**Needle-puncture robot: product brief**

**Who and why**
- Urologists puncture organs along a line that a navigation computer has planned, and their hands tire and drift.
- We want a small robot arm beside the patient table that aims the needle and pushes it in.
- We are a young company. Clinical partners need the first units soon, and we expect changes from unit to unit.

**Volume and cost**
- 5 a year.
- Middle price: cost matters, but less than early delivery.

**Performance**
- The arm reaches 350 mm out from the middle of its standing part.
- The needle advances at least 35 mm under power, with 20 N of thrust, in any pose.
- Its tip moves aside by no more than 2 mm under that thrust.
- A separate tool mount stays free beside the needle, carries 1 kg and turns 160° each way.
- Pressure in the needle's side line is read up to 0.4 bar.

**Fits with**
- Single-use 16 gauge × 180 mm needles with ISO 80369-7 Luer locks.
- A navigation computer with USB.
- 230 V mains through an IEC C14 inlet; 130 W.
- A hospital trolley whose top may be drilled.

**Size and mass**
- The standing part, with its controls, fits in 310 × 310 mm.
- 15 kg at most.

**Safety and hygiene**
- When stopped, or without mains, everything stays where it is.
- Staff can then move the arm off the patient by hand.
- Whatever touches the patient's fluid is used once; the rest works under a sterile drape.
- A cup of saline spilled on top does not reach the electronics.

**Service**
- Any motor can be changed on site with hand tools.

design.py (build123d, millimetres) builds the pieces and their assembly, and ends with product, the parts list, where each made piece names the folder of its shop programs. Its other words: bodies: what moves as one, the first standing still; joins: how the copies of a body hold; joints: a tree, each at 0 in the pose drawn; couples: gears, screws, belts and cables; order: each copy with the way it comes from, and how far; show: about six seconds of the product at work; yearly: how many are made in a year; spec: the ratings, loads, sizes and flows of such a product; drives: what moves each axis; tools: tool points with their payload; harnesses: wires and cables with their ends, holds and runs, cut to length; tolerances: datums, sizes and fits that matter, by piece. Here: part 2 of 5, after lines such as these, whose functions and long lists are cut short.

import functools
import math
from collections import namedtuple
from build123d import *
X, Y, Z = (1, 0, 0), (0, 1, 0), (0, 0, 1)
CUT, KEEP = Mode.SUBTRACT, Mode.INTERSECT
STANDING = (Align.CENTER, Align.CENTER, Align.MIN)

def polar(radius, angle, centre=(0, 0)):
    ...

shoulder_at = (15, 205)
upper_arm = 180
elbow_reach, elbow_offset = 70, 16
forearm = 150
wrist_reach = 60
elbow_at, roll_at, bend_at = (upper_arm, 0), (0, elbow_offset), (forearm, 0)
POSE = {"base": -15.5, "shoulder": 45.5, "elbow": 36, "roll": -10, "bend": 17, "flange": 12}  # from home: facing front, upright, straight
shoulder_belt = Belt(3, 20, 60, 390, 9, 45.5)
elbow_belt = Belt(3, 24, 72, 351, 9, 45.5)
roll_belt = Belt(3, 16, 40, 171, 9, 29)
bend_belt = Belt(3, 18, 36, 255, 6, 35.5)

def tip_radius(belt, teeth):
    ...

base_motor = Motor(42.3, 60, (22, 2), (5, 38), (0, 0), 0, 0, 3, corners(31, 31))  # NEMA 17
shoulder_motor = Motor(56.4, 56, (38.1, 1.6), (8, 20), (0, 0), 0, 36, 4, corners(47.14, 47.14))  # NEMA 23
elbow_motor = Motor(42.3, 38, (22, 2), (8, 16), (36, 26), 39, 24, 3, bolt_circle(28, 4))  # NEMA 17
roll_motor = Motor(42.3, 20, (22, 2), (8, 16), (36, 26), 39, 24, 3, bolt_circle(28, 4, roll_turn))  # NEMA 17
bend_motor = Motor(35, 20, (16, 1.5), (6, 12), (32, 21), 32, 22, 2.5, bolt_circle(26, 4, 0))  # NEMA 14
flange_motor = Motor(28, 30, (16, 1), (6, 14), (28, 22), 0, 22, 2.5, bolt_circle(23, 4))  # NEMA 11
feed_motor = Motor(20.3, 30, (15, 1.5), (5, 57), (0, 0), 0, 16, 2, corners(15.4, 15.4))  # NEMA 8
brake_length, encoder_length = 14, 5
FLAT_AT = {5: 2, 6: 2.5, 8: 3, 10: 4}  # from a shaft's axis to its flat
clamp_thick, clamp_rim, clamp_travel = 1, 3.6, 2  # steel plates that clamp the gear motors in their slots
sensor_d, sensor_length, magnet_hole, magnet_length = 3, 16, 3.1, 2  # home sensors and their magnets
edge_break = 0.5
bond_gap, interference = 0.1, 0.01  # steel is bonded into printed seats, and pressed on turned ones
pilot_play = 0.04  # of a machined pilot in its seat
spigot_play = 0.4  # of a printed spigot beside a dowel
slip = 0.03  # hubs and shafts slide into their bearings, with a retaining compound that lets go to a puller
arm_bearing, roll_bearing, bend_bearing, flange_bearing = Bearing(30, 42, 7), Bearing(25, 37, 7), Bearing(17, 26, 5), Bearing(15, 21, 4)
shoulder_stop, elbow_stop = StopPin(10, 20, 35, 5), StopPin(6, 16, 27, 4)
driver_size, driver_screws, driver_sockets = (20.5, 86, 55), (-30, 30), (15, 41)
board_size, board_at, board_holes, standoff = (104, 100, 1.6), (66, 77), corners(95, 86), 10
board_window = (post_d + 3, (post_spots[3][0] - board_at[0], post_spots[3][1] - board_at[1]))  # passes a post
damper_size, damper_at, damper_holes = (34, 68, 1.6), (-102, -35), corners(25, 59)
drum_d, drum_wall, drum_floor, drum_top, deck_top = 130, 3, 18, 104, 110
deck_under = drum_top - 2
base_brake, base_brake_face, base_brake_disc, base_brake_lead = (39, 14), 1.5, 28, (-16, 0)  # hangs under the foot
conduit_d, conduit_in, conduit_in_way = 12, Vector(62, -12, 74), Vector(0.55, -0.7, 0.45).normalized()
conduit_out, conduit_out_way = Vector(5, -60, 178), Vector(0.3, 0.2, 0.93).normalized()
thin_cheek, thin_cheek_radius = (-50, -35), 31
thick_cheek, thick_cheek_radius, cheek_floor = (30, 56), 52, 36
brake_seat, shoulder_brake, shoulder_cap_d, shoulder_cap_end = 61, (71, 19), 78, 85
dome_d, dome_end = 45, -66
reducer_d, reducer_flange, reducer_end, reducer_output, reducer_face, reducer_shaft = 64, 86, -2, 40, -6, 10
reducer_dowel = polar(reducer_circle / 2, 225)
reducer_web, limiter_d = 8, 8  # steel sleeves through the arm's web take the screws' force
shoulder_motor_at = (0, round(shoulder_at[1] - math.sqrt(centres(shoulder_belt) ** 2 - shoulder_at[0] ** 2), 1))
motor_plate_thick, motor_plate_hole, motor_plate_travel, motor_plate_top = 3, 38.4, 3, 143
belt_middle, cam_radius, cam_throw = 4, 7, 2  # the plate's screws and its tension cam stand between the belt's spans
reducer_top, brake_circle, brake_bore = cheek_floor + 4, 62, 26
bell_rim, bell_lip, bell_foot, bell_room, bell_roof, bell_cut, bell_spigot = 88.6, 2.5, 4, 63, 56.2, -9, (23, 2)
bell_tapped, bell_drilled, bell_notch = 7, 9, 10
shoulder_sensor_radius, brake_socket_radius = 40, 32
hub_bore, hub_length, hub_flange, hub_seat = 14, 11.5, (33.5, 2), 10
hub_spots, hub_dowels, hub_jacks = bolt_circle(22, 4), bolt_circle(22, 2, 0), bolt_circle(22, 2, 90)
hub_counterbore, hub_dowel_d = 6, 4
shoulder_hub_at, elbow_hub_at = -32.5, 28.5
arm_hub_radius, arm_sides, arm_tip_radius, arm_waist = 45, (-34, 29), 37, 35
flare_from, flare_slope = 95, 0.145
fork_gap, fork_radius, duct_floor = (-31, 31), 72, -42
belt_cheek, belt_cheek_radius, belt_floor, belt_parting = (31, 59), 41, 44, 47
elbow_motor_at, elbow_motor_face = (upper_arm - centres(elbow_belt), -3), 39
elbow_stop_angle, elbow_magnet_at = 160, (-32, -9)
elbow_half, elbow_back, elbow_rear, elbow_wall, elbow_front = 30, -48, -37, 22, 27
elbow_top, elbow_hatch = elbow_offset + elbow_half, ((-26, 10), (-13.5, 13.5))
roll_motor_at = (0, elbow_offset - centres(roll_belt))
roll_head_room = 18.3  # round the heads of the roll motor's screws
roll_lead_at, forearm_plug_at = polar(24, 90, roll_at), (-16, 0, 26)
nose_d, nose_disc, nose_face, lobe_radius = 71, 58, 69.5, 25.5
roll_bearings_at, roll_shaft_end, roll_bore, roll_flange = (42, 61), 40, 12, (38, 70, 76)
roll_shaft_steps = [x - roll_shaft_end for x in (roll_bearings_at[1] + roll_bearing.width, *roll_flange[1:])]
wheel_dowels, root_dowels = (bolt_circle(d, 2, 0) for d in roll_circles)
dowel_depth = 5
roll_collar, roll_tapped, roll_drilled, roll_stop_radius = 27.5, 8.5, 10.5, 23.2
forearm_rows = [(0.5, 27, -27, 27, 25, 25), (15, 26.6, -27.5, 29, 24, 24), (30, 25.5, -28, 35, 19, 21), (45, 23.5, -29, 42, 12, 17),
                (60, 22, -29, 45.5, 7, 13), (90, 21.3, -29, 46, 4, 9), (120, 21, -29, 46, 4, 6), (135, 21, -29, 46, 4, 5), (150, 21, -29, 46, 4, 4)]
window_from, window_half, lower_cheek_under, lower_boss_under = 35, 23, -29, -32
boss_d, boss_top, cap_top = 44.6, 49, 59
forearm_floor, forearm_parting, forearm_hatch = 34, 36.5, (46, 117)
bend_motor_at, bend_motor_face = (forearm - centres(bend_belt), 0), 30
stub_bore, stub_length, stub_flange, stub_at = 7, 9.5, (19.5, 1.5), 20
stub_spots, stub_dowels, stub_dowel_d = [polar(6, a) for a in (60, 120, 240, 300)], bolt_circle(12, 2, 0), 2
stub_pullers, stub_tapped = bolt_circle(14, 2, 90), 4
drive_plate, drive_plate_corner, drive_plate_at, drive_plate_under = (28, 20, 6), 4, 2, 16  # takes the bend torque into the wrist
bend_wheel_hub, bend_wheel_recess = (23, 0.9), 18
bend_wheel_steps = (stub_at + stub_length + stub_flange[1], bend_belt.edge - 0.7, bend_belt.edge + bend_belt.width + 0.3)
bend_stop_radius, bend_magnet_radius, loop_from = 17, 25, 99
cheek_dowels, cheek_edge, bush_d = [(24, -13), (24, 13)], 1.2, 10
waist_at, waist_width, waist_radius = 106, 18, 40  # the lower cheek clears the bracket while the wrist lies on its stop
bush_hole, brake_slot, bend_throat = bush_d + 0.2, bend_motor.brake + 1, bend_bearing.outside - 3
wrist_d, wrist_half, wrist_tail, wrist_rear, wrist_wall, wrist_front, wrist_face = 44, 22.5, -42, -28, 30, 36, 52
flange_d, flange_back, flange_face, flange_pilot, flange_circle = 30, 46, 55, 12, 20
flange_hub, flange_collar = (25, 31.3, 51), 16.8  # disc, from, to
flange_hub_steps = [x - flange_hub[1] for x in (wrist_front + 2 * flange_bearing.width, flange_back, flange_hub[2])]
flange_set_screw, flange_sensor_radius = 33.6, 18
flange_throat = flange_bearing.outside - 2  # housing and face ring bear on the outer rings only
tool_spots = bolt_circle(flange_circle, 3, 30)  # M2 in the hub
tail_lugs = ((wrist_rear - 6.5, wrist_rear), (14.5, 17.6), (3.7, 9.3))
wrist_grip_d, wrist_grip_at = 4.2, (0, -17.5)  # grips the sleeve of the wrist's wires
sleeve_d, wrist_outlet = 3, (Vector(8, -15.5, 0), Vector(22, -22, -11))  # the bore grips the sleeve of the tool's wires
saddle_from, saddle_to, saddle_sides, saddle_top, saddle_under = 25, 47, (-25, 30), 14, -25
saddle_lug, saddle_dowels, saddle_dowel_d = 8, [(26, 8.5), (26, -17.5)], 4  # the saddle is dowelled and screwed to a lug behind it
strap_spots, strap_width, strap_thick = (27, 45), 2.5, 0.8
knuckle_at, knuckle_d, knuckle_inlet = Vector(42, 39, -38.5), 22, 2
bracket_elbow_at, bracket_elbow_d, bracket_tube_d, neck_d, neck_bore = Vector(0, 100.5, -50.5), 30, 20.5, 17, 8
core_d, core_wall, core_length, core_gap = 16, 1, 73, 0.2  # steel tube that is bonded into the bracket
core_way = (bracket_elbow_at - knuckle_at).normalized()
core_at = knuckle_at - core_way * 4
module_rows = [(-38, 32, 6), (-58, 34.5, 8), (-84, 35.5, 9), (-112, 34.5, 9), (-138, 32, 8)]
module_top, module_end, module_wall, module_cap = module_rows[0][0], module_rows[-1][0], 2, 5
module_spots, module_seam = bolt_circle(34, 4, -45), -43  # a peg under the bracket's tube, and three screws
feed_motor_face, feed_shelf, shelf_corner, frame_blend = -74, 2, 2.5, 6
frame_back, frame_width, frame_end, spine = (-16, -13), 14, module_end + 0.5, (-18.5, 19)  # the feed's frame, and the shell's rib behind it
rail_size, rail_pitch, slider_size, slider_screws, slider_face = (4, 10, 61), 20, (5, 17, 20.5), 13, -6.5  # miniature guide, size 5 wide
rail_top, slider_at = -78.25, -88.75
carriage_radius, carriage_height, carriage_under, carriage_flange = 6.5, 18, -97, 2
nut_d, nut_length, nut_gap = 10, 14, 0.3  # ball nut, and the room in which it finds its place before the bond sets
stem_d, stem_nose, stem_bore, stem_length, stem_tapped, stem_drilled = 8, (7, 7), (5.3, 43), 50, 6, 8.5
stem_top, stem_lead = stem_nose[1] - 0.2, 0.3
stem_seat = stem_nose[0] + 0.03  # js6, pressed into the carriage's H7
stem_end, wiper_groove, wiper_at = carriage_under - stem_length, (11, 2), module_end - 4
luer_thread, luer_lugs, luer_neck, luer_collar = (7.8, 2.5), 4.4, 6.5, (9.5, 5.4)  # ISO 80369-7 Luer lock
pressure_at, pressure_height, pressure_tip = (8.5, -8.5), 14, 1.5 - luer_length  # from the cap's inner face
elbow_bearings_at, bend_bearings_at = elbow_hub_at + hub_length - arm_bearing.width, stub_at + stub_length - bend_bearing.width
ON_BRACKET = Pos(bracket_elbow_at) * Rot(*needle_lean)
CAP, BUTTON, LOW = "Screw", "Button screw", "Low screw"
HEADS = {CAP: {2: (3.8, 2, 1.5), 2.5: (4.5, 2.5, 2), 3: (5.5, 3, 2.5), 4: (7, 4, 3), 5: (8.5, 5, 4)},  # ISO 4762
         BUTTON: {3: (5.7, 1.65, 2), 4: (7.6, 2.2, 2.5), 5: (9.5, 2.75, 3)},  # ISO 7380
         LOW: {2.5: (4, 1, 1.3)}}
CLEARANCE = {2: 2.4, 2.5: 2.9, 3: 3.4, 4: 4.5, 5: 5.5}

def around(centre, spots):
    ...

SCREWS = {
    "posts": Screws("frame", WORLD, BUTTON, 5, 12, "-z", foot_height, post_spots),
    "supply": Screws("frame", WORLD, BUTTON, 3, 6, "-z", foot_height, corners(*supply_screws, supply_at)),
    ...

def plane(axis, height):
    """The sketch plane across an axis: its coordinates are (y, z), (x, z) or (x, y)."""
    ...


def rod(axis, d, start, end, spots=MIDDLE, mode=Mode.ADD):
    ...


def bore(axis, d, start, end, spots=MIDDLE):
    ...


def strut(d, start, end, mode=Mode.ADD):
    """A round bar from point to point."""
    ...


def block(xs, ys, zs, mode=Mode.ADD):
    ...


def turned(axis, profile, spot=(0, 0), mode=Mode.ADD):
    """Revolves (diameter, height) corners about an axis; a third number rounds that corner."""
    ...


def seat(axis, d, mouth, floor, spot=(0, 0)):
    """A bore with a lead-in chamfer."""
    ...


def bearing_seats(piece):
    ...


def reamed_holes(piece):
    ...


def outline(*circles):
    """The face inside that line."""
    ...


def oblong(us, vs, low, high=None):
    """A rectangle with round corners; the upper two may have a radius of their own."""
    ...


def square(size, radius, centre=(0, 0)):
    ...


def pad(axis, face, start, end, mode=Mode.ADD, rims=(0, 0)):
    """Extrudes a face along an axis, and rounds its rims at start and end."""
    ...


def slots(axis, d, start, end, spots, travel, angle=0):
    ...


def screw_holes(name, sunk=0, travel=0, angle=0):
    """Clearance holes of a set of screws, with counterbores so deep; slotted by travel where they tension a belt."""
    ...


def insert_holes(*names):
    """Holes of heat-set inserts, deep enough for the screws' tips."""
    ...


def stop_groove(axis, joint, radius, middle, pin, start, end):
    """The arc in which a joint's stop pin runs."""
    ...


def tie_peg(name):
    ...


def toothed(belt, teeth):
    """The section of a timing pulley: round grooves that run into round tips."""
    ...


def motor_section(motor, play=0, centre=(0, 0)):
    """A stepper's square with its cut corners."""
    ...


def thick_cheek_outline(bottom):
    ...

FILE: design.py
def make_shoulder():
    """The drum's lid with both cheeks."""
    spigot, (x, z) = drum_d - 2 * drum_wall - spigot_play, shoulder_at
    with BuildPart() as shoulder:
        turned("z", [(0, deck_under), (spigot - 1, deck_under), (spigot, deck_under + 0.5), (spigot, drum_top), (drum_d - 1, drum_top),
                     (drum_d, drum_top + 0.5), (drum_d, deck_top, 2.5), (0, deck_top)])
        # thin cheek, flaring into the lid
        pad("y", outline((-19, 108, 4), (38, 108, 4), (118, 148, -80), (x, z, thin_cheek_radius), (-68, 153, -60)), *thin_cheek, rims=(2.5, 1.5))
        pad("x", outline((-38, 107, 0), (-22, 107, 0), (24, 152, -60), (-38, 160, 0)), -6, 35)
        bore("x", 2.5, 32, 35, [(y, deck_top + 2) for y in (-29.5, -25)])  # sight holes in the gusset's foot
        strut(3.5, *[(*polar(drum_d / 2 + k, 41), drum_top + 3) for k in (-4, 1)], CUT)  # sight hole in the lid's rim
        bore("y", arm_bearing.outside - 1.4, *thin_cheek, [shoulder_at])  # passes the reducer's screws
        bore("y", shoulder_stop.d + bond_gap, *thin_cheek, [polar(shoulder_stop.radius, 270, shoulder_at)])
        # thick cheek, which is the belt's case
        pad("y", thick_cheek_outline(deck_top - 3), *thick_cheek)
        pad("x", outline((18, 107, 0), (32, 107, 0), (32, 156, 0), (-31, 148, -59)), -22, 26)
        pad("y", outline((-20, deck_under - 1, 0), (23, deck_under - 1, 0), (x, z, bell_rim / 2 + 0.4)), cheek_floor, thick_cheek[1], CUT)
        bearing_seats("Shoulder")
        block((x - 1.6, x + 1.6), (thick_cheek[0] + 1.5, cheek_floor), (z - shoulder_sensor_radius - 21, z - shoulder_sensor_radius + 5), CUT)
        rod("y", 7, thick_cheek[1] - 8, thick_cheek[1], SCREWS["cheek cover"].spots[-1:])
        tie_peg("case")
        insert_holes("reducer", "bell", "motor plate", "tension cam", "cheek cover", "dome")
        screw_holes("deck", 5)
        reamed_holes("Shoulder")
    return shoulder.part


def motor_plate_outline():
    low, high = shoulder_motor_at[1] - 27, motor_plate_top - 4
    return [(-27, low, 3), (27, low, 3), (27, low + 53.5, 3), (20, low + 58.5, -2), (14, high, 4), (-14, high, 4), (-20, low + 58.5, -2), (-27, low + 53.5, 3)]


def make_motor_plate():
    """Hangs the shoulder motor in the drum; its slots tension the belt"""
    with BuildPart() as plate:
        pad("z", outline(*motor_plate_outline()), 0, motor_plate_thick)
        bore("z", motor_plate_hole, 0, motor_plate_thick, [shoulder_motor_at])
        bore("z", CLEARANCE[4], 0, motor_plate_thick, SCREWS["shoulder motor"].spots)
        slots("z", CLEARANCE[4], 0, motor_plate_thick, SCREWS["motor plate"].spots, motor_plate_travel, 90)
    return plate.part


cam_outline = [(-cam_throw, 0, cam_radius), (-9, 7, 2.5)]


def make_tension_cam():
    """Turned by its tail, it presses the motor's plate down, and then backs it"""
    with BuildPart() as cam:
        pad("z", outline(*cam_outline), 0, motor_plate_thick)
        bore("z", CLEARANCE[4], 0, motor_plate_thick)
    return cam.part


def about_shoulder(name):
    return around([-c for c in shoulder_at], SCREWS[name].spots)


def make_brake_bell():
    """Its lip takes the reducer's flange and its spigot the brake's bore, which centres the brake on the shaft. It is open below for the belt"""
    d, foot, (throat, spigot), pilot = shoulder_brake[0], reducer_top + bell_foot, bell_spigot, brake_bore - pilot_play
    lip, edge = reducer_flange + pilot_play, reducer_top - bell_lip
    with BuildPart() as bell:
        turned("y", [(bell_room, reducer_top), (lip, reducer_top), (lip, edge + 0.3), (lip + 0.6, edge), (bell_rim, edge), (bell_rim, foot), (d, foot), (d, brake_seat),
                     (pilot, brake_seat), (pilot, brake_seat + spigot - 0.3), (pilot - 0.6, brake_seat + spigot), (throat, brake_seat + spigot),
                     (throat, bell_roof), (bell_room, bell_roof)])
        block((-bell_rim, bell_rim), (edge, bell_roof), (-bell_rim, bell_cut), CUT)
        bore("y", bell_notch, bell_roof, brake_seat, [(0, -brake_socket_radius)])  # notch for the brake's plug
        bore("y", CLEARANCE[4], reducer_top, foot, about_shoulder("bell"))
        bore("y", 3, brake_seat - bell_tapped, brake_seat, about_shoulder("brake") + about_shoulder("shoulder cap"))
        bore("y", 2.5, brake_seat - bell_drilled, brake_seat, about_shoulder("brake") + about_shoulder("shoulder cap"))
    return bell.part


def make_cheek_cover():
    """Comes off over the brake, which goes on holding the arm."""
    with BuildPart() as cover:
        pad("y", thick_cheek_outline(deck_top - 3), thick_cheek[1], SCREWS["cheek cover"].seat, rims=(0, 0.8))
        block((-40, 40), (50, 70), (drum_top, deck_top + 0.3), CUT)
        bore("y", shoulder_brake[0] + 2, thick_cheek[1], brake_seat, [shoulder_at])
        screw_holes("cheek cover")
    return cover.part


def make_shoulder_cap():
    rim, inside, floor, end = SCREWS["cheek cover"].seat + 0.6, shoulder_brake[0] + 2, brake_seat + shoulder_brake[1], shoulder_cap_end
    with BuildPart() as cap:
        turned("y", [(inside + 1, rim), (shoulder_cap_d, rim), (shoulder_cap_d, end, 4), (50, end), (48, end - 1), (0, end - 1),
                     (0, floor + 1.5), (46, floor + 1.5), (46, floor), (inside, floor), (inside, rim + 0.5)], shoulder_at)
        screw_holes("shoulder cap", 4)
        bore("y", 6.5, floor, floor + 2.2, SCREWS["brake"].spots)  # over the brake's own screws
    return cap.part


def make_cable_dome():
    """Takes the conduit and turns the harness into the shoulder's hollow hub."""
    face, mouth, throat = thin_cheek[0], conduit_out - conduit_out_way * 5, conduit_out + conduit_out_way * 16
    with BuildPart() as dome:
        turned("y", [(0, face), (dome_d, face), (dome_d, dome_end, 12), (0, dome_end)], shoulder_at)
        for spot in SCREWS["dome"].spots:
            pad("y", outline((*spot, 3.6), (*shoulder_at, 10)), SCREWS["dome"].seat, face)
        strut(conduit_d + 3.4, mouth, throat)
        block((-20, 40), (face, face + 10), (160, 240), CUT)
        turned("y", [(0, face), (dome_d - 4.4, face), (dome_d - 4.4, dome_end + 2.2, 9.8), (0, dome_end + 2.2)], shoulder_at, CUT)
        strut(conduit_d, mouth, throat + conduit_out_way * 2, CUT)
        screw_holes("dome")
    return dome.part


def clamp_corners(spots, grow=0):
    return [(*spot, clamp_rim + grow) for spot in spots]


def clamp_hole(motor):
    return motor.pilot[0] + 0.5


def clamp_plate(motor):
    """Spreads the motor screws' force over the nylon, so that the belt stays taut"""
    with BuildPart() as plate:
        pad("z", outline(*clamp_corners(motor.spots)), 0, clamp_thick)
        bore("z", clamp_hole(motor), 0, clamp_thick)
        bore("z", CLEARANCE[motor.screw], 0, clamp_thick, motor.spots)
    return plate.part


def make_clamp_plate():
    return clamp_plate(elbow_motor)


def make_small_clamp_plate():
    return clamp_plate(bend_motor)


def clamp_pocket(name, top, angle=0):
    """The pocket in which a clamp plate slides, and the slots of its screws."""
    screws = SCREWS[name]
    pad(screws.way[1], outline(*clamp_corners(screws.spots, clamp_travel / 2 + 0.2)), screws.seat - clamp_thick, top, CUT)
    screw_holes(name, travel=clamp_travel, angle=angle)


def break_ends(piece):
    rims = piece.edges().filter_by(GeomType.CIRCLE).group_by(Axis.Z)
    chamfer(rims[0] + rims[-1], edge_break)


def make_arm_hub():
    """Hollow stub axle of shoulder and elbow, with two M3 holes to jack it out"""
    top = hub_length + hub_flange[1]
    with BuildPart() as hub:
        rod("z", arm_bearing.bore - slip, 0, hub_length)
        rod("z", hub_flange[0], hub_length, top)
        Hole(hub_bore / 2)
        break_ends(hub)
        with Locations(*[(*spot, top) for spot in hub_spots]):
            CounterBoreHole(CLEARANCE[3] / 2, hub_counterbore / 2, top - hub_seat)
        bore("z", hub_dowel_d, 0, top, hub_dowels)
        bore("z", 3, 0, top, hub_jacks)
    return hub.part


# ---- Upper arm

def flare(lift=0, knee=flare_from):
    """All that lies beyond the arm's flaring side, or so far off it, seen along z."""
    side, radius = arm_sides[0] - lift, 150
    return outline((-60, side, 0), (-60, -300, 0), (260, -300, 0), (260, side - flare_slope * (260 - knee), 0),
                   (knee - radius * math.tan(math.atan(flare_slope) / 2), side - radius, radius))


def belt_cheek_outline():
    return outline((*elbow_motor_at, 23), (104, -21, 16), (*elbow_at, belt_cheek_radius))


def elbow_belt_room():
    return outline((*elbow_motor_at, 18.5), (*elbow_at, tip_radius(elbow_belt, elbow_belt.large) + 2.5))


def make_upper_arm():
    (left, right), mx = fork_gap, elbow_motor_at[0]
    sensor_x, sensor_z = upper_arm + elbow_magnet_at[0], elbow_magnet_at[1]
    with BuildPart() as arm:
        # trunk: waisted from the side, flaring from the front, forked at the elbow
        pad("y", outline((0, 0, arm_hub_radius), (105, -arm_waist - 300, -300), (*elbow_at, arm_tip_radius), (105, arm_waist + 300, -300)), -60, arm_sides[1], rims=(0, 3))
        pad("z", flare(), -60, 60, CUT)
        fillet([e for e in arm.edges() if e.bounding_box().max.Y < arm_sides[0] + 0.1 and (e.geom_type != GeomType.LINE or e.bounding_box().size.X > 0.1)], 4)
        pad("y", outline((mx, -3, 22), (104, -19, 14), (150, 0, 30)), arm_sides[1] - 1, belt_cheek[0] + 6)
        turned("y", [(0, left), (2 * fork_radius, left, 18), (2 * fork_radius, right, 18), (0, right)], elbow_at, CUT)
        pad("y", belt_cheek_outline(), belt_cheek[0], belt_parting, rims=(5, 0))
        # seam across the front
        block((54.6, 55.4), (arm_sides[0] + 3, arm_sides[1] - 3), (-45, -38.4), CUT)
        # reducer's bore, web and cable room
        seat("y", reducer_d + 3, arm_sides[1], reducer_end - 1)
        seat("y", reducer_output + 0.2, reducer_end - 1, reducer_face)
        pad("y", outline((0, 0, 36), (62, 20, 9)), -26, SCREWS["reducer output"].seat, CUT)
        seat("y", arm_bearing.bore + 0.2, arm_sides[0], shoulder_hub_at)
        bore("y", hub_bore, arm_sides[0], -25)
        screw_holes("reducer output", 21)
        bore("y", limiter_d + bond_gap, SCREWS["reducer output"].seat, reducer_face, SCREWS["reducer output"].spots)
        bore("y", 5 + bond_gap, SCREWS["reducer output"].seat, reducer_face, [reducer_dowel])
        stop_groove("y", "shoulder", shoulder_stop.radius, 180, shoulder_stop.d, arm_sides[0], arm_sides[0] + shoulder_stop.reach + 0.8)
        bore("y", magnet_hole, arm_sides[1] - 2, arm_sides[1], [(1 - shoulder_sensor_radius, 0)])
        # motor room and belt room
        pad("y", oblong((mx - 23, mx + 24.5), (-25.5, 28), 4), -50, 16, CUT)
        pad("y", oblong((reducer_d / 2 + 6, mx - 19), (-30, 30), 5), -26, arm_sides[1] - 5, CUT)
        slots("y", elbow_motor.head[0] + 1, 15, elbow_motor_face, [elbow_motor_at], clamp_travel)
        slots("y", elbow_motor.pilot[0] + 0.3, elbow_motor_face, belt_floor, [elbow_motor_at], clamp_travel)
        pad("y", elbow_belt_room(), belt_floor, belt_parting, CUT)
        rod("y", 8, belt_floor, belt_parting, SCREWS["belt cover"].spots + SCREWS["belt cover rim"].spots)
        clamp_pocket("elbow motor", belt_floor)
        # elbow bearings, stop pin and home sensor
        turned("y", [(52, belt_floor), (52, right + 4, 2), (70, right + 4, 2), (70, belt_floor)], elbow_at, CUT)
        bore("y", arm_bearing.outside + 2, -60, duct_floor, [elbow_at])
        bearing_seats("Upper arm")
        bore("y", arm_bearing.outside - 3.5, -40, 40, [elbow_at])
        bore("y", elbow_stop.d + bond_gap, -50, left, [polar(elbow_stop.radius, elbow_stop_angle, elbow_at)])
        block((sensor_x - 30, sensor_x + 4), (-50, left - 1.5), (sensor_z - 1.6, sensor_z + 1.6), CUT)
        tie_peg("hub")
        tie_peg("arm")
        # vents of the motor room
        bore("z", 5.5, -40, -21, [(103, 6), (103, 13)])
        slots("x", 4, mx + 20, 115, [(2, -16)], 12)
        insert_holes("shoulder hub", "belt cover", "belt cover rim", "duct root", "duct tip")
    return arm.part


def make_belt_cover():
    ceiling = belt_cheek[1] - 2.7
    with BuildPart() as cover:
        pad("y", belt_cheek_outline(), belt_parting, belt_cheek[1], rims=(0, 5))
        pad("y", elbow_belt_room(), belt_parting, ceiling, CUT)
        rod("y", 8, belt_parting, ceiling, SCREWS["belt cover"].spots + SCREWS["belt cover rim"].spots)
        rod("y", 42, ceiling, SCREWS["elbow cap"].top, [elbow_at])
        seat("y", 26, SCREWS["elbow cap"].top, ceiling, elbow_at)
        bore("y", 4, ceiling + 1.2, belt_cheek[1], [polar(34, 129, elbow_at)])  # sight hole
        screw_holes("belt cover", 4)
        screw_holes("belt cover rim")
        insert_holes("elbow cap")
    return cover.part


def make_elbow_cap():
    under = SCREWS["elbow cap"].top
    with BuildPart() as cap:
        turned("y", [(0, under - 1.5), (24.6, under - 1.5), (25.6, under - 1), (25.6, under), (42, under), (42, under + 4, 1.8), (0, under + 4)], elbow_at)
        screw_holes("elbow cap", 3)
    return cap.part


def make_duct_cover():
    """Closes the motor room and leads the harness to the elbow's hollow hub"""
    def hump(wall):
        with BuildPart() as body:
            pad("y", outline((*elbow_motor_at, 24.5 - wall), (*elbow_at, 31 - wall)), -70, -30)
            pad("z", flare(12.5 - wall, 115), -60, 60, CUT)
            fillet([e for e in body.edges() if e.bounding_box().max.Y < -40 and (e.geom_type != GeomType.LINE or e.bounding_box().size.X > 0.1)], 7 - wall)
        return body.part

    with BuildPart() as cover:
        pad("y", oblong((46, 112), (-29, 30), 5), -50, -30)
        pad("z", flare(2), -60, 60, CUT)
        add(hump(0))
        add(hump(2), mode=CUT)
        rod("y", 8.5, -55, -40, SCREWS["duct tip"].spots)
        pad("z", flare(), -60, 60, KEEP)
        slots("y", 2.5, -60, -40, [(elbow_motor_at[0], elbow_motor_at[1] + 6 * k) for k in range(-2, 3)], 16)  # vents
        screw_holes("duct root")
        screw_holes("duct tip", 10)
    return cover.part


def make_elbow_wheel():
    back, start = elbow_hub_at + hub_length + hub_flange[1], elbow_belt.edge - 0.7
    end = elbow_belt.edge + elbow_belt.width + 0.7
    with BuildPart() as wheel:
        pad("y", toothed(elbow_belt, elbow_belt.large), start, end)
        rod("y", 38, back - 1.2, start)
        seat("y", hub_flange[0] + 0.2, back - 1.2, back)
        turned("y", [(36, end), (38, end - 6), (58, end - 6), (60, end)], mode=CUT)
        bore("y", 10, back, end)
        reamed_holes("Elbow wheel")
        screw_holes("belt hub", 6)
    return wheel.part


# ---- Elbow

def elbow_section(lobe=elbow_half):
    corner = 14
    shoulders = [(side * (elbow_half - corner), elbow_top - corner, corner) for side in (1, -1)]
    return outline((*roll_motor_at, lobe), *shoulders)


def elbow_room(start, end):
    pad("x", oblong((-21.7, 21.7), (roll_motor_at[1] - 22.5, elbow_offset + 27.5), 6, 17), start, end, CUT)


def make_elbow_housing():
    with BuildPart() as housing:
        pad("x", elbow_section(), elbow_rear, elbow_front, rims=(0.6, 1.5))
        elbow_room(elbow_rear, elbow_wall)
        # motor mount, hub seats, stop groove and cable ways
        slots("x", roll_motor.pilot[0] + 0.3, elbow_wall, elbow_front, [roll_motor_at], clamp_travel, 90)
        clamp_pocket("roll motor", elbow_front, 90)
        for side in (-1, 1):
            seat("y", arm_bearing.bore + 0.2, side * elbow_half, side * elbow_hub_at)
        bore("y", hub_bore, -elbow_half, 0)
        reamed_holes("Elbow housing")
        stop_groove("y", "elbow", elbow_stop.radius, 180, elbow_stop.d, -elbow_half, elbow_stop.reach + 0.8 - elbow_half)
        bore("y", magnet_hole, -elbow_half, 2 - elbow_half, [elbow_magnet_at])
        pad("x", oblong((-4.5, 4.5), (elbow_offset - 6.5, elbow_offset + 27), 2), elbow_wall, elbow_front, CUT)  # passes the forearm's plug
        pad("z", oblong(*elbow_hatch, 5), elbow_top - 12, elbow_top, CUT)
        rod("z", 6.5, elbow_top - 4, elbow_top - 1, SCREWS["elbow hatch"].spots)
        slots("z", 2.5, roll_motor_at[1] - elbow_half, roll_motor_at[1], [(x, 0) for x in range(-28, 1, 7)], 14, 90)  # vents
        tie_peg("elbow")
        tie_peg("shaft")
        insert_holes("belt hub", "cable hub", "nose", "roll cover", "elbow cover", "elbow hatch")
    return housing.part


def make_elbow_hatch():
    """Over the forearm's plug pair and the roll motor's plug"""
    (rear, front), (left, right) = elbow_hatch
    with BuildPart() as hatch:
        pad("z", oblong((rear - 9, front + 9), (left - 2.5, right + 2.5), 6), elbow_top, elbow_top + 2.5, rims=(0, 1.2))
        pad("z", oblong((rear + 0.3, front - 0.3), (left + 0.3, right - 0.3), 4.7), elbow_top - 1.5, elbow_top, rims=(0.5, 0))
        screw_holes("elbow hatch", 2)
    return hatch.part


def make_elbow_cover():
    screws = SCREWS["elbow cover"]
    with BuildPart() as cover:
        pad("x", elbow_section(), elbow_back, elbow_rear, rims=(9, 0.6))
        elbow_room(elbow_rear - 3, elbow_rear)
        pad("x", oblong((-19, 19), (roll_motor_at[1] - 18, elbow_offset + 20), 12), elbow_back + 2.5, elbow_rear, CUT)
        slots("x", 2.5, elbow_back, elbow_rear, [(0, z) for z in range(-34, 2, 7)], 18)  # vents
        screw_holes("elbow cover", 10)
        # the lowest counterbore is open to the rim
        slots("x", HEADS[screws.head][screws.d][0] + 0.5, elbow_back, screws.seat, [polar(3, 270, screws.spots[-1])], 6, 90)
    return cover.part


def nose_section(grow=0):
    return square(2 * (elbow_half + grow) - 1, 14 + grow, roll_at)


def roll_belt_room():
    pad("x", outline((*roll_motor_at, roll_head_room), (*roll_at, roll_head_room)), elbow_front, elbow_front + 1.5, CUT)
    pad("x", outline((*roll_motor_at, 14), (*roll_at, 21.3)), elbow_front, roll_shaft_end, CUT)


def make_roll_cover():
    """The lobe under the nose. With it off, the pulley and the motor's screws lie open."""
    with BuildPart() as cover:
        pad("x", outline((*roll_motor_at, lobe_radius), (*roll_at, 28)), elbow_front, roll_bearings_at[0] + 1, rims=(0, 3))
        pad("x", nose_section(0.3), elbow_front, nose_disc, CUT)
        block((elbow_front, nose_disc), (-elbow_half, elbow_half), (-10.5, 0), CUT)
        roll_belt_room()
        screw_holes("roll cover", 12)
    return cover.part

def make_elbow_nose():
    """Carries the roll shaft; its belt hangs out of the open underside."""
    rear, front = roll_bearings_at
    with BuildPart() as nose:
        pad("x", nose_section(), elbow_front, nose_disc)
        turned("x", [(0, nose_disc - 6), (nose_d - 12, nose_disc - 6), (nose_d, nose_disc, 4), (nose_d, nose_face, 1.5), (0, nose_face)], roll_at)
        pad("x", outline((24, 18, 1), (41, 33.5, 0.7), (12, 36, 1)), nose_disc + 4, nose_face - 0.6)  # pointer of the roll axis
        bore("x", 3, nose_face - 3, nose_face, [(27.5, 32)])  # sight hole at its root
        for x in (48, 54):  # sight holes on the lower corner
            strut(2.5, (x, *polar(34, -46, roll_at)), (x, *polar(40, -46, roll_at)), CUT)
        # belt room, bearing seats, stop pin and home sensor
        roll_belt_room()
        bearing_seats("Elbow nose")
        bore("x", roll_bearing.outside - 3.5, rear, front, [roll_at])
        bore("x", 3 + bond_gap, nose_face - 6.5, nose_face, [polar(roll_stop_radius, 270, roll_at)])
        bore("x", sensor_d + 0.2, nose_face - sensor_length - 2, nose_face, [polar(roll_stop_radius, 90, roll_at)])
        slots("x", 7, elbow_front, nose_face - sensor_length + 3, [roll_lead_at], 3)
        slots("x", 3.5, elbow_front, nose_face, SCREWS["roll motor"].spots[1:2], clamp_travel, 90)  # passes the key to the motor's upper screw
        reamed_holes("Elbow nose")
        screw_holes("nose", 8)
    return nose.part


def make_roll_shaft():
    """Hollow for the harness, from its rear end"""
    shoulder, back, front = roll_shaft_steps
    with BuildPart() as shaft:
        rod("z", roll_bearing.bore - slip, 0, shoulder)
        rod("z", roll_collar, shoulder, back)
        rod("z", roll_flange[0], back, front)
        Hole(roll_bore / 2)
        break_ends(shaft)
        bore("z", 3, back, front, SCREWS["forearm"].spots)
        bore("z", 3, 0, roll_tapped, SCREWS["roll wheel"].spots)
        bore("z", 2.5, 0, roll_drilled, SCREWS["roll wheel"].spots)
        bore("z", 3, 0, dowel_depth + 1, wheel_dowels)
        bore("z", 2.9, 0, dowel_depth + 1.6, wheel_dowels)
        bore("z", 3, back, front, root_dowels)
    return shaft.part


def make_roll_wheel():
    start, end = roll_belt.edge - 0.7 - elbow_reach, roll_belt.edge + roll_belt.width + 0.7 - elbow_reach
    with BuildPart() as wheel:
        pad("x", toothed(roll_belt, roll_belt.large), start, end)
        rod("x", 40.6, end - 0.3, end + 0.7)  # guides the belt on the side where the pulley has no flange
        rod("x", roll_bearing.bore + 3.6, end, roll_bearings_at[0] - elbow_reach)
        seat("x", roll_bearing.bore + spigot_play, roll_bearings_at[0] - elbow_reach, roll_shaft_end - elbow_reach)
        bore("x", 26, start, SCREWS["roll wheel"].seat)
        bore("x", roll_bore, start, 0)
        reamed_holes("Roll wheel")
        screw_holes("roll wheel")
    return wheel.part


# ---- Forearm

@functools.cache
def forearm_skin():
    with BuildPart() as skin:
        loft([plane("x", x) * oblong((-half, half), (bottom, top), low, high) for x, half, bottom, top, low, high in forearm_rows])
    return skin.part


def bend_belt_room():
    pad("z", outline((*bend_motor_at, 12), (*bend_at, 18.8)), forearm_floor, bend_belt.edge + bend_belt.width + 1.6, CUT)


def top_cap_tail():
    return oblong((forearm_hatch[1] + 2, forearm - 8), (-14, 14), 6)


def make_forearm():
    with BuildPart() as arm:
        add(forearm_skin())
        pad("y", oblong((window_from, 200), (-60, window_half), 9), -40, 40, CUT)
        block((11, 60), (-40, 40), (-40, -window_half), CUT)
        turned("z", [(0, window_half), (boss_d, window_half), (boss_d, boss_top, 2), (0, boss_top)], bend_at)
        pad("z", top_cap_tail(), forearm_parting, boss_top)
        block(forearm_hatch, (-30, 30), (forearm_parting, 60), CUT)
        # root: seat of the roll shaft, stop groove and cable way
        seat("x", roll_flange[0] + 0.2, forearm_rows[0][0], roll_flange[2] - elbow_reach)
        bore("x", roll_bore, 0, window_from - 10)
        pad("z", outline((window_from - 13, 0, 4.5), (window_from + 1, -12, 6), (window_from + 1, 3, 6)), -7, 7, CUT)
        screw_holes("forearm", 30)
        reamed_holes("Forearm")
        tie_peg("root")
        stop_groove("x", "roll", roll_stop_radius, 270, 3, 0, 3.5)
        bore("x", magnet_hole, 0, forearm_rows[0][0] + 2, [(0, roll_stop_radius)])
        # bend drive, bearing, stop pin and home sensor
        bend_belt_room()
        rod("z", 7.5, forearm_floor, forearm_parting, SCREWS["forearm cover"].spots)
        slots("z", bend_motor.head[0] + 0.8, window_half - 1, bend_motor_face, [bend_motor_at], clamp_travel)
        slots("z", bend_motor.pilot[0] + 0.3, bend_motor_face, forearm_floor, [bend_motor_at], clamp_travel)
        clamp_pocket("bend motor", forearm_parting)
        seat("z", 38, boss_top, forearm_floor, bend_at)
        bearing_seats("Forearm")
        bore("z", bend_throat, window_half, bend_bearings_at, [bend_at])
        bore("z", 3 + bond_gap, window_half, forearm_floor, [polar(bend_stop_radius, 180, bend_at)])
        block((98, forearm - bend_magnet_radius + 3), (-1.6, 1.6), (window_half, window_half + 3.6), CUT)
        # sight holes round the boss and along the cheek
        for angle in (-65, 45):
            strut(6, (*polar(17, angle, bend_at), 40), (*polar(25, angle, bend_at), 40), CUT)
        for side in (-1, 1):
            bore("y", 5, side * 19.8, side * 25, [(126, 37), (88, 27.5)])
        insert_holes("lower cheek", "forearm cover", "top cap")
    return arm.part


def make_forearm_cover():
    with BuildPart() as cover:
        add(forearm_skin())
        block((forearm_hatch[0] + 0.3, forearm_hatch[1] - 0.3), (-30, 30), (forearm_parting, 60), KEEP)
        bend_belt_room()
        rod("z", 7.5, forearm_parting, 44, SCREWS["forearm cover"].spots)
        screw_holes("forearm cover", 5)
    return cover.part


def make_top_cap():
    with BuildPart() as cap:
        turned("z", [(0, cap_top), (35, cap_top, 2), (35, boss_top + 4.5), (40, boss_top + 4.5, 1.5), (40, boss_top), (37.6, boss_top), (37.6, boss_top - 2),
                     (36.6, boss_top - 2.5), (31, boss_top - 2.5), (31, cap_top - 2), (0, cap_top - 2)], bend_at)
        pad("z", top_cap_tail() - outline((forearm, 0, 18.5), (forearm + 9, 0, 18.5)), boss_top, cap_top - 2)
        screw_holes("top cap", 8)
        strut(3, (*polar(15.5, 55, bend_at), cap_top), (*polar(19, 55, bend_at), cap_top), CUT)  # notch in the rim
    return cap.part


def lower_cheek_outline():
    left, right = ((waist_at, side * (waist_width / 2 + waist_radius), -waist_radius) for side in (-1, 1))
    return [(16, -10, 4), (26, -12, 5), (*bend_motor_at, 22.5), left, (*bend_at, 21), right, (*bend_motor_at, 22.5), (26, 12, 5), (16, 10, 4)]


def make_lower_cheek():
    """An aluminium plate, which keeps the fork from twisting under the needle's thrust."""
    with BuildPart() as cheek:
        pad("z", outline(*lower_cheek_outline()), lower_cheek_under, -window_half)
        chamfer(cheek.faces().sort_by(Axis.Z)[0].edges(), cheek_edge)
        slots("z", brake_slot, lower_cheek_under, -window_half, [bend_motor_at], clamp_travel)
        bearing_seats("Lower cheek")
        bore("z", bend_throat, -bend_bearings_at, -window_half, [bend_at])
        bore("z", bush_hole, lower_cheek_under, -window_half, [(loop_from, 0)])
        bore("z", 3, lower_cheek_under, -window_half, cheek_dowels)
        bore("z", 2, lower_cheek_under, -window_half, SCREWS["bottom cap"].spots)
        screw_holes("lower cheek", 4)
    return cheek.part


def make_cable_bush():
    """Leads the wrist's loop through the lower cheek"""
    with BuildPart() as bush:
        turned("z", [(stub_bore, lower_cheek_under, 0.6), (bush_d, lower_cheek_under, 0.5), (bush_d, -window_half), (bush_d + 3, -window_half),
                     (bush_d + 3, 0.8 - window_half), (stub_bore, 0.8 - window_half)], (loop_from, 0))
        pad("z", oblong((loop_from - 11, loop_from - 3.7), (-4, 4), 1), -window_half, 3 - window_half)
        tie_peg("cheek")
    return bush.part


def make_bottom_cap():
    top, step, ring = lower_cheek_under, lower_boss_under, -stub_at - stub_length
    with BuildPart() as cap:
        turned("z", [(22, ring), (26.6, ring), (26.6, top), (42, top), (42, step, 1.5), (38.5, step), (38.5, step - 3.8, 1), (13, step - 3.8, 1),
                     (13, step - 1.8), (22, step - 1.8)], bend_at)
        screw_holes("bottom cap", 3)
    return cap.part


def make_stub_shaft():
    """With two M2 holes for a puller"""
    top = stub_length + stub_flange[1]
    with BuildPart() as stub:
        rod("z", bend_bearing.bore - slip, 0, stub_length)
        rod("z", stub_flange[0], stub_length, top)
        break_ends(stub)
        Hole(stub_bore / 2)
        bore("z", CLEARANCE[2], 0, top, stub_spots)
        bore("z", stub_dowel_d, 0, top, stub_dowels)
        bore("z", 1.6, 0, top, stub_pullers)
        bore("z", 2, top - stub_tapped, top, stub_pullers)
    return stub.part


def make_bend_wheel():
    (back, start, end), (hub, lip) = bend_wheel_steps, bend_wheel_hub
    with BuildPart() as wheel:
        pad("z", toothed(bend_belt, bend_belt.large), start, end)
        rod("z", hub, back - lip, start)
        bore("z", stub_flange[0] + 0.2, back - lip, back)
        bore("z", bend_wheel_recess, SCREWS["upper stub"].seat, end)
        bore("z", stub_dowel_d, back, end, stub_dowels)
        screw_holes("upper stub")
    return wheel.part


def drive_plate_outline(play=0):
    length, width, _ = drive_plate
    return oblong((drive_plate_at - length / 2 - play, drive_plate_at + length / 2 + play), (-width / 2 - play, width / 2 + play), drive_plate_corner + play)


def make_drive_plate():
    """Bonded into the wrist housing. Dowels and screws of the stub end in it, and its long flanks pass the torque to the nylon"""
    top = drive_plate_under + drive_plate[2]
    with BuildPart() as plate:
        pad("z", drive_plate_outline(), drive_plate_under, top)
        seat("z", bend_bearing.bore, top, stub_at)
        bore("z", stub_dowel_d, drive_plate_under, stub_at, stub_dowels)
        bore("z", 2, drive_plate_under, stub_at, stub_spots)
    return plate.part


# ---- Wrist

def make_wrist_housing():
    with BuildPart() as housing:
        turned("x", [(0, wrist_rear), (wrist_d, wrist_rear, 0.5), (wrist_d, wrist_front, 0.5), (0, wrist_front)])
        turned("z", [(0, -wrist_half), (42, -wrist_half, 1), (42, wrist_half, 1), (0, wrist_half)])
        pad("x", oblong((10, saddle_sides[1]), (-21.5, 12.5), 2), saddle_from - saddle_lug, saddle_from)  # lug for the saddle
        screw_holes("saddle")
        for side in (-1, 1):  # lugs for the tail cover
            block(tail_lugs[0], [side * y for y in tail_lugs[1]], tail_lugs[2])
        # motor room, stub seats, stop groove and cable ways
        pad("x", motor_section(flange_motor, 0.3), wrist_rear, wrist_wall, CUT)
        bore("x", flange_motor.pilot[0] + 0.3, wrist_wall, wrist_front)
        screw_holes("flange motor", 4)
        bore("x", flange_throat, SCREWS["flange motor"].seat, wrist_front)
        strut(3.2, (flange_set_screw, 0, 0), (flange_set_screw, *polar(wrist_half, 90 + POSE["flange"])), CUT)
        seat("z", bend_bearing.bore + 0.2, -wrist_half, -stub_at)
        pad("z", drive_plate_outline(bond_gap), drive_plate_under, wrist_half, CUT)
        reamed_holes("Wrist housing")
        stop_groove("z", "bend", bend_stop_radius, 180, 3, wrist_half - 3, wrist_half)
        bore("z", magnet_hole, wrist_d / 2 - 2.2, wrist_half, [(-bend_magnet_radius, 0)])
        block((wrist_rear + 6, 3), (-2.7, 2.7), (-stub_at, -13), CUT)
        seat("x", wrist_grip_d, wrist_rear, wrist_rear + 7, wrist_grip_at)
        pad("x", oblong((-19.5, 19.8), (-3.5, 3.5), 2), wrist_rear, 27, CUT)
        strut(sleeve_d, *wrist_outlet, CUT)
        bore("x", 6, 26, wrist_front, [(flange_sensor_radius - 1, 0)])
        block((26, wrist_wall), (0, flange_sensor_radius - 1), (-3, 3), CUT)
        insert_holes("lower stub", "face ring", "tail left", "tail right")
    return housing.part


def make_tail_cover():
    with BuildPart() as cover:
        turned("x", [(0, wrist_tail), (wrist_d, wrist_tail, 5), (wrist_d, wrist_rear, 0.5), (wrist_d - 4, wrist_rear), (wrist_d - 4, wrist_tail + 2, 3), (0, wrist_tail + 2)])
        xs, (_, flat), (low, high) = tail_lugs
        for side in (-1, 1):
            block(xs, (side * flat, side * (flat + 2.2)), (low, high))
        block((xs[0] - 0.3, xs[1]), (-flat, flat), (low, high + 0.3), CUT)
        screw_holes("tail left", 3)
        screw_holes("tail right", 3)
    return cover.part


def make_face_ring():
    with BuildPart() as ring:
        turned("x", [(0, wrist_front), (wrist_d, wrist_front, 0.5), (wrist_d, wrist_face, 0.8), (0, wrist_face)])
        bearing_seats("Face ring")
        seat("x", flange_d + 1.2, wrist_face, flange_back - 0.6)
        bore("x", flange_throat, wrist_front, wrist_face)
        bore("x", sensor_d + 0.2, wrist_front, wrist_face - 1.5, [(flange_sensor_radius, 0)])
        screw_holes("face ring", 4)
    return ring.part


def make_flange_hub():
    """From its rear end"""
    shoulder, back, front = flange_hub_steps
    with BuildPart() as hub:
        rod("z", flange_bearing.bore + interference, 0, shoulder)
        rod("z", flange_collar, shoulder, back)
        rod("z", flange_hub[0], back, front)
        break_ends(hub)
        Hole(flange_motor.shaft[0] / 2)
        bore("z", 2.5, back, front, SCREWS["flange"].spots)
        bore("z", 2, back, front, tool_spots)
        bore("y", 2.5, 0, flange_bearing.bore, [(0, flange_set_screw - flange_hub[1])])
    return hub.part


def make_tool_flange():
    with BuildPart() as flange:
        turned("x", [(2, flange_back), (flange_d, flange_back), (flange_d, flange_face, 1), (flange_pilot, flange_face, 0.6), (flange_pilot, wrist_reach, 1.2), (2, wrist_reach)])
        seat("x", flange_hub[0] + 0.2, flange_back, flange_hub[2])
        bore("x", 2.2, flange_hub[2], flange_face, tool_spots)
        bore("y", magnet_hole, 0, flange_d, [(flange_back + 3, 0)])
        screw_holes("flange", 3)
    return flange.part


# ---- Needle tool

def strap_path(grow):
    left, right = saddle_sides
    return outline((0, 0, grow - saddle_under), (right - 2, saddle_under + 2, 2 + grow), (right - 2, saddle_top - 2, 2 + grow),
                   (0, 0, wrist_d / 2 + grow), (left + 1, saddle_top - 2, 2 + grow))


@functools.cache
def hanger():
    """The bracket's elbow, neck and plate, in the wrist's frame."""
    with BuildPart() as body:
        turned("z", [(0, 20.5), (8, 20.5, 1.5), (8, 17), (bracket_elbow_d, 17, 10), (bracket_elbow_d, -17, 5), (neck_d, -17, 1), (neck_d, module_top + 4, 2),
                     (neck_d + 6, module_top + 4), (neck_d + 6, module_top + 2), (0, module_top + 2)])
        pad("z", square(*module_rows[0][1:]), module_top, module_top + 4, rims=(0, 1))
        turned("z", [(0, module_top), (3, module_top), (3, module_top - 3, 0.6), (0, module_top - 3)], module_spots[0])
        screw_holes("module", 2)
    return ON_BRACKET * body.part


def make_bracket():
    (left, right), knuckle = saddle_sides, (knuckle_at.X, knuckle_at.Y)
    post = (strap_spots[0] + 1.8, strap_spots[1] - 1.8)
    with BuildPart() as throat:
        turned("z", [(0, 0), (neck_bore, 0), (neck_bore, module_top + 7), (14, module_top + 2), (26, module_top), (0, module_top)])
    with BuildPart() as bracket:
        # saddle, solid down to the knuckle's post, with a lug for the straps' tails
        pad("x", outline((0, 0, -saddle_under), (right - 2, saddle_under + 2, 2), (right - 2, saddle_top - 2, 2), (left + 1, saddle_top - 2, 2)), saddle_from, saddle_to)
        pad("x", outline((22, -22, 2), (31, -34, 3), (40, -33, 3), (31.5, 11, 2.5), (26, 8, 2)), *post, rims=(1, 1))
        pad("x", oblong((29, 44), (-11, 9), 2), 32, 35)
        bore("x", 3, 32, 35, [(39, 5), (41, -6)])
        bore("x", wrist_d, saddle_from, saddle_to)
        reamed_holes("Bracket")
        insert_holes("saddle")
        block((saddle_from, saddle_to), (-20, 20), (0, saddle_top), CUT)
        # knuckle, tube and elbow
        turned("z", [(0, knuckle_at.Z - 13), (knuckle_d, knuckle_at.Z - 13, 7), (knuckle_d, knuckle_at.Z + 15, 8), (0, knuckle_at.Z + 15)], knuckle)
        strut(bracket_tube_d, knuckle_at, bracket_elbow_at)
        add(hanger())
        for x in strap_spots:
            pad("x", strap_path(strap_thick + 0.6) - strap_path(0), x - 1.7, x + 1.7, CUT)
        # bore of the steel core, and cable way
        strut(core_d + core_gap, core_at, bracket_elbow_at + core_way * bracket_elbow_d, CUT)
        add(ON_BRACKET * throat.part, mode=CUT)
        bore("y", sleeve_d, knuckle_at.Y - knuckle_d, knuckle_at.Y, [(knuckle_at.X, knuckle_at.Z - knuckle_inlet)])
    return bracket.part


def make_bracket_core():
    return tube(core_d, core_d - 2 * core_wall, core_length)


def make_bracket_plug():
    """Closes the core's bore at the back of the elbow"""
    with BuildPart() as plug:
        add(hanger())
        strut(core_d, bracket_elbow_at + core_way * 6, bracket_elbow_at + core_way * bracket_elbow_d, KEEP)
    return plug.part


def shelf_outline(play=0):
    """The feed frame seen from above: round the motor's screws, and narrowing to the back."""
    rear_left, rear_right, front_left, front_right = ((*spot, shelf_corner + play) for spot in feed_motor.spots)
    half = frame_width / 2 + play
    return [front_left, front_right, rear_right, (frame_back[0], half, 0), (frame_back[0], -half, 0), rear_left]


def make_module_shell():
    back, width = spine
    with BuildPart() as room:
        loft([plane("z", z) * square(size - 2 * module_wall, radius - module_wall) for z, size, radius in module_rows])
        block((-30, 30), (-30, 30), (feed_motor_face, 0), CUT)
    with BuildPart() as shell:
        loft([plane("z", z) * square(size, radius) for z, size, radius in module_rows])
        pad("z", square(50, 8) - square(*module_rows[0][1:]), module_seam - 1, module_seam, CUT)
        pad("z", oblong((back, 0), (-width / 2, width / 2), 2), module_end, module_top)  # rib behind the feed's frame
        add(room.part, mode=CUT)
        # the way by which the finished feed slides in from above, and the wires' way
        pad("z", outline(*shelf_outline(0.4)), module_end, module_top, CUT)
        pad("z", oblong((-8.8, 8.8), (-14.6, 14.6), 1), feed_motor_face, module_top, CUT)
        seat("z", 3.4, module_top, module_top - 4, module_spots[0])
        rod("z", 5.6, module_end, module_end + 7, SCREWS["module cap"].spots)
        screw_holes("feed frame")
        insert_holes("module", "module cap")
    return shell.part


def make_feed_frame():
    """Carries motor and rail, so that the feed is lined up and run on the bench"""
    under = feed_motor_face - feed_shelf
    with BuildPart() as frame:
        pad("z", outline(*shelf_outline()), under, feed_motor_face)
        # the back runs into the shelf with the cutter's radius
        with BuildPart(mode=Mode.PRIVATE) as back:
            pad("z", outline(*shelf_outline()), frame_end, under)
            block(frame_back, (-frame_width, frame_width), (frame_end, under), KEEP)
            for side in (-1, 1):
                pad("x", oblong(sorted((side * frame_width / 2, side * 2 * frame_width)), (2 * frame_end, under), frame_blend), frame_back[0], 0, CUT)
        add(back.part)
        bore("z", feed_motor.pilot[0] + pilot_play, under, feed_motor_face)
        screw_holes("feed motor")
        screw_holes("rail", 2)
        bore("x", SCREWS["feed frame"].d, *frame_back, SCREWS["feed frame"].spots)
    return frame.part


def make_module_cap():
    """It guides nothing: the stem passes it with play, through a soft lip."""
    (_, width, radius), under = module_rows[-1], module_end - module_cap
    with BuildPart() as cap:
        # spigot, cut back for feed, sensor and screw bosses
        pad("z", square(width - 2 * module_wall - 0.2, radius - module_wall), module_end, module_end + 2.5, rims=(0, 0.6))
        block((-width, width), (-9.6, 9.6), (module_end, module_end + 3), CUT)
        block((-10.2, width), (-width, 0), (module_end, module_end + 3), CUT)
        block((3.6, width), (0, width), (module_end, module_end + 3), CUT)
        block((10, width / 2 - module_wall - 0.1), (-2, 7), (module_end, module_end + 2))
        pad("z", square(width, radius), under, module_end, rims=(1.5, 0))
        seat("z", stem_d + 1.2, under, module_end)
        bore("z", wiper_groove[0], wiper_at, wiper_at + wiper_groove[1])
        block((frame_back[1] - 0.4, slider_face + 0.3), (-9, 9), (module_end - 1.6, module_end), CUT)  # end of the rail
        bore("z", luer_collar[0] + bond_gap, under, module_end, [pressure_at])
        screw_holes("module cap", 3)
    return cap.part


carriage_outline = [(slider_face + 1.5, 1 - slider_size[1] / 2, 1.5), (0, 0, carriage_radius), (slider_face + 1.5, slider_size[1] / 2 - 1, 1.5)]


def make_carriage():
    """Holds ball nut and stem in line on the rail's slider"""
    screws = around((0, -carriage_under), SCREWS["carriage"].spots)
    with BuildPart() as carriage:
        pad("z", outline(*carriage_outline), 0, carriage_height)
        bore("z", stem_nose[0], 0, carriage_height)
        bore("z", nut_d + nut_gap, stem_nose[1], carriage_height)
        bore("x", CLEARANCE[2.5], slider_face, 0, screws)
        bore("x", HEADS[LOW][2.5][0] + 0.5, slider_face + carriage_flange, carriage_radius, screws)
    return carriage.part


def make_outlet_stem():
    """A quill over the ball screw, pressed into the carriage and tapped for the Luer fitting; z = 0 at the carriage."""
    nose, top = stem_seat, stem_top
    with BuildPart() as stem:
        turned("z", [(0, top), (nose - 2 * stem_lead, top), (nose, top - stem_lead), (nose, 0), (stem_d, 0), (stem_d, edge_break - stem_length),
                     (stem_d - 2 * edge_break, -stem_length), (0, -stem_length)])
        bore("z", stem_bore[0], top - stem_bore[1], top)
        bore("z", 5, -stem_length, stem_tapped - stem_length)
        bore("z", 4.2, -stem_length, stem_drilled - stem_length)
    return stem.part


def make_motion_board():
    with BuildPart() as board:
        Box(*board_size, align=STANDING)
        bore("z", 3.2, 0, board_size[2], board_holes)
        bore("z", board_window[0], 0, board_size[2], board_window[1:])
    return board.part


def make_damper_board():
    with BuildPart() as board:
        Box(*damper_size, align=STANDING)
        bore("z", 3.2, 0, damper_size[2], damper_holes)
    return board.part


# ---- Bought drives. A motor's mounting face lies at z = 0 and its shaft points up.

def rear_of(motor):
    return -motor.head[1] - motor.length


def face_threads(motor):
    return [thread(motor.screw, (*spot, 0), (*spot, -6)) for spot in motor.spots]


def motor_face(motor):
    rod("z", motor.pilot[0], 0, motor.pilot[1])
    bore("z", motor.shaft[0] + 0.2, -8, motor.pilot[1])
    bore("z", motor.screw, -6, 0, motor.spots)


# A socket: the middle of its mouth, the way the plug comes out, the way of its row, and the plug's width, thickness and depth
Socket = namedtuple("Socket", "plug at out row size")
# Encoder bus and brake supply have pins in and pins out on each motor, so that each contact takes one wire.
PH2, PH6, PHD12, PHD16 = ("JST PH 2", (5.8, 4.5, 4.5)), ("JST PH 6", (13.8, 4.5, 4.5)), ("JST PHD 2x6", (13.8, 5, 4.5)), ("JST PHD 2x8", (17.8, 5, 4.5))
SH4, SH8, SH12, SH14 = ((f"JST SH {pins}", (pins + 1, 2.8, 2.5)) for pins in (4, 8, 12, 14))
XH4, TERMINAL4, TERMINAL6 = ("JST XH 4", (12.3, 5.7, 5)), ("pluggable 3.81 4", (16, 11, 6)), ("pluggable 3.81 6", (23.6, 11, 6))


def socket(kind, at, out, row):
    return Socket(kind[0], at, out, row, kind[1])


SOCKETS = {
    "base": socket(PH6, (0, -base_motor.frame / 2 - 6, -50), (0, -1, 0), X),
    "shoulder": socket(PHD12, (32, -14, -48), X, Y),
    "brake": socket(PH2, (0, brake_seat, -brake_socket_radius), (0, -1, 0), X),
    "elbow": socket(PHD16, (0, -24.2, -38), (0, 0, -1), X),
    "roll": socket(PHD16, (6, 24, -36), Y, X),
    "bend": socket(SH14, (19.6, 0, -32), (0, -1, 0), Z),
    "flange": socket(SH12, (0, 7, -59.1), (0, -1, 0), X),
    "feed": socket(SH8, (0, -12, -18), (0, 0, -1), X),
    "feed bus": socket(SH4, (4, 12, -18), (0, 0, -1), X),
    "driver motor": socket(XH4, (0, driver_size[1] / 2 + 2, driver_sockets[0]), Y, Z),
    "driver bus": socket(TERMINAL4, (0, driver_size[1] / 2 + 2, driver_sockets[1]), Y, Z),
    "driver steps": socket(TERMINAL6, (0, driver_size[1] / 2 + 2, driver_sockets[0]), Y, Z),
    "driver base": socket(XH4, (0, driver_size[1] / 2 + 2, driver_sockets[1]), Y, Z),
}


def socket_shroud(name):
    _, at, out, row, (width, thick, depth) = SOCKETS[name]
    with Locations(Plane(at, x_dir=row, z_dir=-Vector(out)).location):
        Box(width + 1.6, thick + 1.6, depth + 1.5, align=STANDING)
        Box(width + 0.2, thick + 0.2, depth + 0.1, align=STANDING, mode=CUT)


def stepper(motor, name):
    with BuildPart() as case:
        front, rear, bell = -motor.head[1], rear_of(motor), motor.length / 5
        pad("z", motor_section(motor), rear, front)
        turned("z", [(1.2 * motor.frame, rear + bell), (2 * motor.frame, rear + bell), (2 * motor.frame, front - bell), (1.2 * motor.frame, front - bell)], mode=CUT)
        if not motor.head[0]:
            motor_face(motor)
        if name == "base":
            bore("z", 9, rear, rear + 3)
            bore("z", 5.5, rear, rear + 1, motor.spots)
        elif name != "flange":
            socket_shroud(name)
        if name == "feed":
            socket_shroud("feed bus")
    return case.part


def gearhead(motor):
    with BuildPart() as head:
        rod("z", motor.head[0], -motor.head[1], 0)
        chamfer(head.edges().filter_by(GeomType.CIRCLE), 0.4)
        motor_face(motor)
    return head.part


def flatted_shaft(d, start, end, flat_from):
    with BuildPart() as shaft:
        rod("z", d, start, end)
        chamfer(shaft.edges().sort_by(Axis.Z)[-1], 0.4)
        block((FLAT_AT[d], d), (-d, d), (flat_from, end), CUT)
    return shaft.part


def d_bore(d, start, end):
    with BuildSketch(plane("z", start)) as section:
        Circle(d / 2)
        split(bisect_by=Plane.YZ.offset(FLAT_AT[d]), keep=Keep.BOTTOM)
    extrude(section.sketch, amount=end - start, mode=CUT)


def motor_shaft(motor):
    return flatted_shaft(motor.shaft[0], -7.8, motor.shaft[1], motor.pilot[1] + 0.5)


def motor_brake(motor):
    with BuildPart() as brake:
        top = rear_of(motor)
        turned("z", [(0, top), (motor.brake, top), (motor.brake, top - 2), (motor.brake - 3, top - 2), (motor.brake - 3, top - 4), (motor.brake, top - 4),
                     (motor.brake, top - brake_length, 1), (0, top - brake_length)])
    return brake.part


def encoder(motor, name=None):
    with BuildPart() as cap:
        top = rear_of(motor) - brake_length * bool(motor.brake)
        turned("z", [(0, top), (motor.encoder, top), (motor.encoder, top - encoder_length, 1), (0, top - encoder_length)])
        if name:
            socket_shroud(name)
    return cap.part


def make_base_motor():
    return stepper(base_motor, "base")


def make_base_motor_socket():
    with BuildPart() as shroud:
        socket_shroud("base")
    return shroud.part


def make_base_motor_shaft():
    return motor_shaft(base_motor)


def make_shoulder_motor():
    return stepper(shoulder_motor, "shoulder")


def make_shoulder_encoder():
    return encoder(shoulder_motor)


def make_shoulder_motor_shaft():
    return motor_shaft(shoulder_motor)


def make_elbow_gearhead():
    return gearhead(elbow_motor)


def make_elbow_motor():
    return stepper(elbow_motor, "elbow")


def make_elbow_brake():
    return motor_brake(elbow_motor)


def make_elbow_encoder():
    return encoder(elbow_motor)


def make_elbow_motor_shaft():
    return motor_shaft(elbow_motor)


def make_roll_gearhead():
    return gearhead(roll_motor)


def make_roll_motor():
    return stepper(roll_motor, "roll")


def make_roll_brake():
    return motor_brake(roll_motor)


def make_roll_encoder():
    return encoder(roll_motor)


def make_roll_motor_shaft():
    return motor_shaft(roll_motor)


def make_bend_gearhead():
    return gearhead(bend_motor)


def make_bend_motor():
    return stepper(bend_motor, "bend")


def make_bend_brake():
    return motor_brake(bend_motor)


def make_bend_encoder():
    return encoder(bend_motor)


def make_bend_motor_shaft():
    return motor_shaft(bend_motor)


def make_flange_gearhead():
    return gearhead(flange_motor)


def make_flange_motor():
    return stepper(flange_motor, "flange")


def make_flange_encoder():
    return encoder(flange_motor, "flange")


def make_flange_motor_shaft():
    return motor_shaft(flange_motor)


def make_feed_motor():
    return stepper(feed_motor, "feed")


def make_feed_encoder():
    return encoder(feed_motor)


def make_feed_nut():
    return tube(nut_d, feed_motor.shaft[0] + 0.1, nut_length, 0.3)


def make_feed_screw():
    with BuildPart() as screw:
        rod("z", feed_motor.shaft[0], -7.8, feed_motor.shaft[1])
        chamfer(screw.edges().sort_by(Axis.Z)[-1], 0.5)
    return screw.part


def make_feed_rail():
    """In the module's frame, like its slider"""
    (height, width, length), foot = rail_size, frame_back[1]
    with BuildPart() as rail:
        block((foot, foot + height), (-width / 2, width / 2), (rail_top - length, rail_top))
        bore("z", 1.2, rail_top - length, rail_top, [(foot + height - 1.2, side * width / 2) for side in (-1, 1)])
        bore("x", 2.5, foot, foot + height, SCREWS["rail"].spots)
    return rail.part


def make_feed_slider():
    (thick, width, length), top = slider_size, frame_back[1] + rail_size[0]
    ends, side = (slider_at - length / 2, slider_at + length / 2), rail_size[1] / 2
    with BuildPart() as slider:
        block((slider_face - thick, slider_face), (-width / 2, width / 2), ends)
        block((slider_face - thick, top + 0.1), (-side - 0.1, side + 0.1), ends, CUT)
        rod("z", 1.2, *ends, [(top - 1.2, k * side) for k in (-1, 1)])  # rows of balls
        bore("x", 2.5, slider_face - 4, slider_face, SCREWS["carriage"].spots)
    return slider.part


def make_reducer_case():
    """In the turret's frame about the shoulder axis, like its output and the brake's magnet"""
    top = reducer_top
    with BuildPart() as case:
        turned("y", [(reducer_output + 0.4, reducer_end), (reducer_d - 1, reducer_end), (reducer_d, reducer_end + 0.5), (reducer_d, cheek_floor), (reducer_flange, cheek_floor),
                     (reducer_flange, top), (34, top), (32, top + 3), (reducer_shaft + 0.2, top + 3), (reducer_shaft + 0.2, 10), (reducer_output + 0.4, 10)])
        bore("y", CLEARANCE[4], cheek_floor, top, about_shoulder("reducer") + about_shoulder("bell"))
    return case.part

def make_reducer_output():
    with BuildPart() as flange:
        rod("y", reducer_output, reducer_face, 9.8)
        chamfer(flange.edges().filter_by(GeomType.CIRCLE), 0.5)
        bore("y", 5, reducer_face, reducer_face + 10, SCREWS["reducer output"].spots)
        bore("y", 5, reducer_face, reducer_face + 8, [reducer_dowel])
    return flange.part


def make_reducer_input():
    return flatted_shaft(reducer_shaft, 10.2, brake_seat + 18, shoulder_belt.edge - 2)


def make_base_brake_magnet():
    """In the foot's frame, like its disc"""
    (d, height), face, room = base_brake, base_brake_face, base_brake_disc + 0.6
    with BuildPart() as magnet:
        turned("z", [(11, face), (d, face, 0.3), (d, face - height, 0.5), (11, face - height), (11, face - 12.2), (room, face - 12.2), (room, face - 9.8), (11, face - 9.8)])
        screw_holes("base brake")
    return magnet.part


def make_base_brake_disc():
    with BuildPart() as disc:
        rod("z", 10, base_brake_face - 13, base_brake_face - 5)
        rod("z", base_brake_disc, base_brake_face - 12, base_brake_face - 10)
        d_bore(base_motor.shaft[0], base_brake_face - base_brake[1], base_brake_face)
    return disc.part
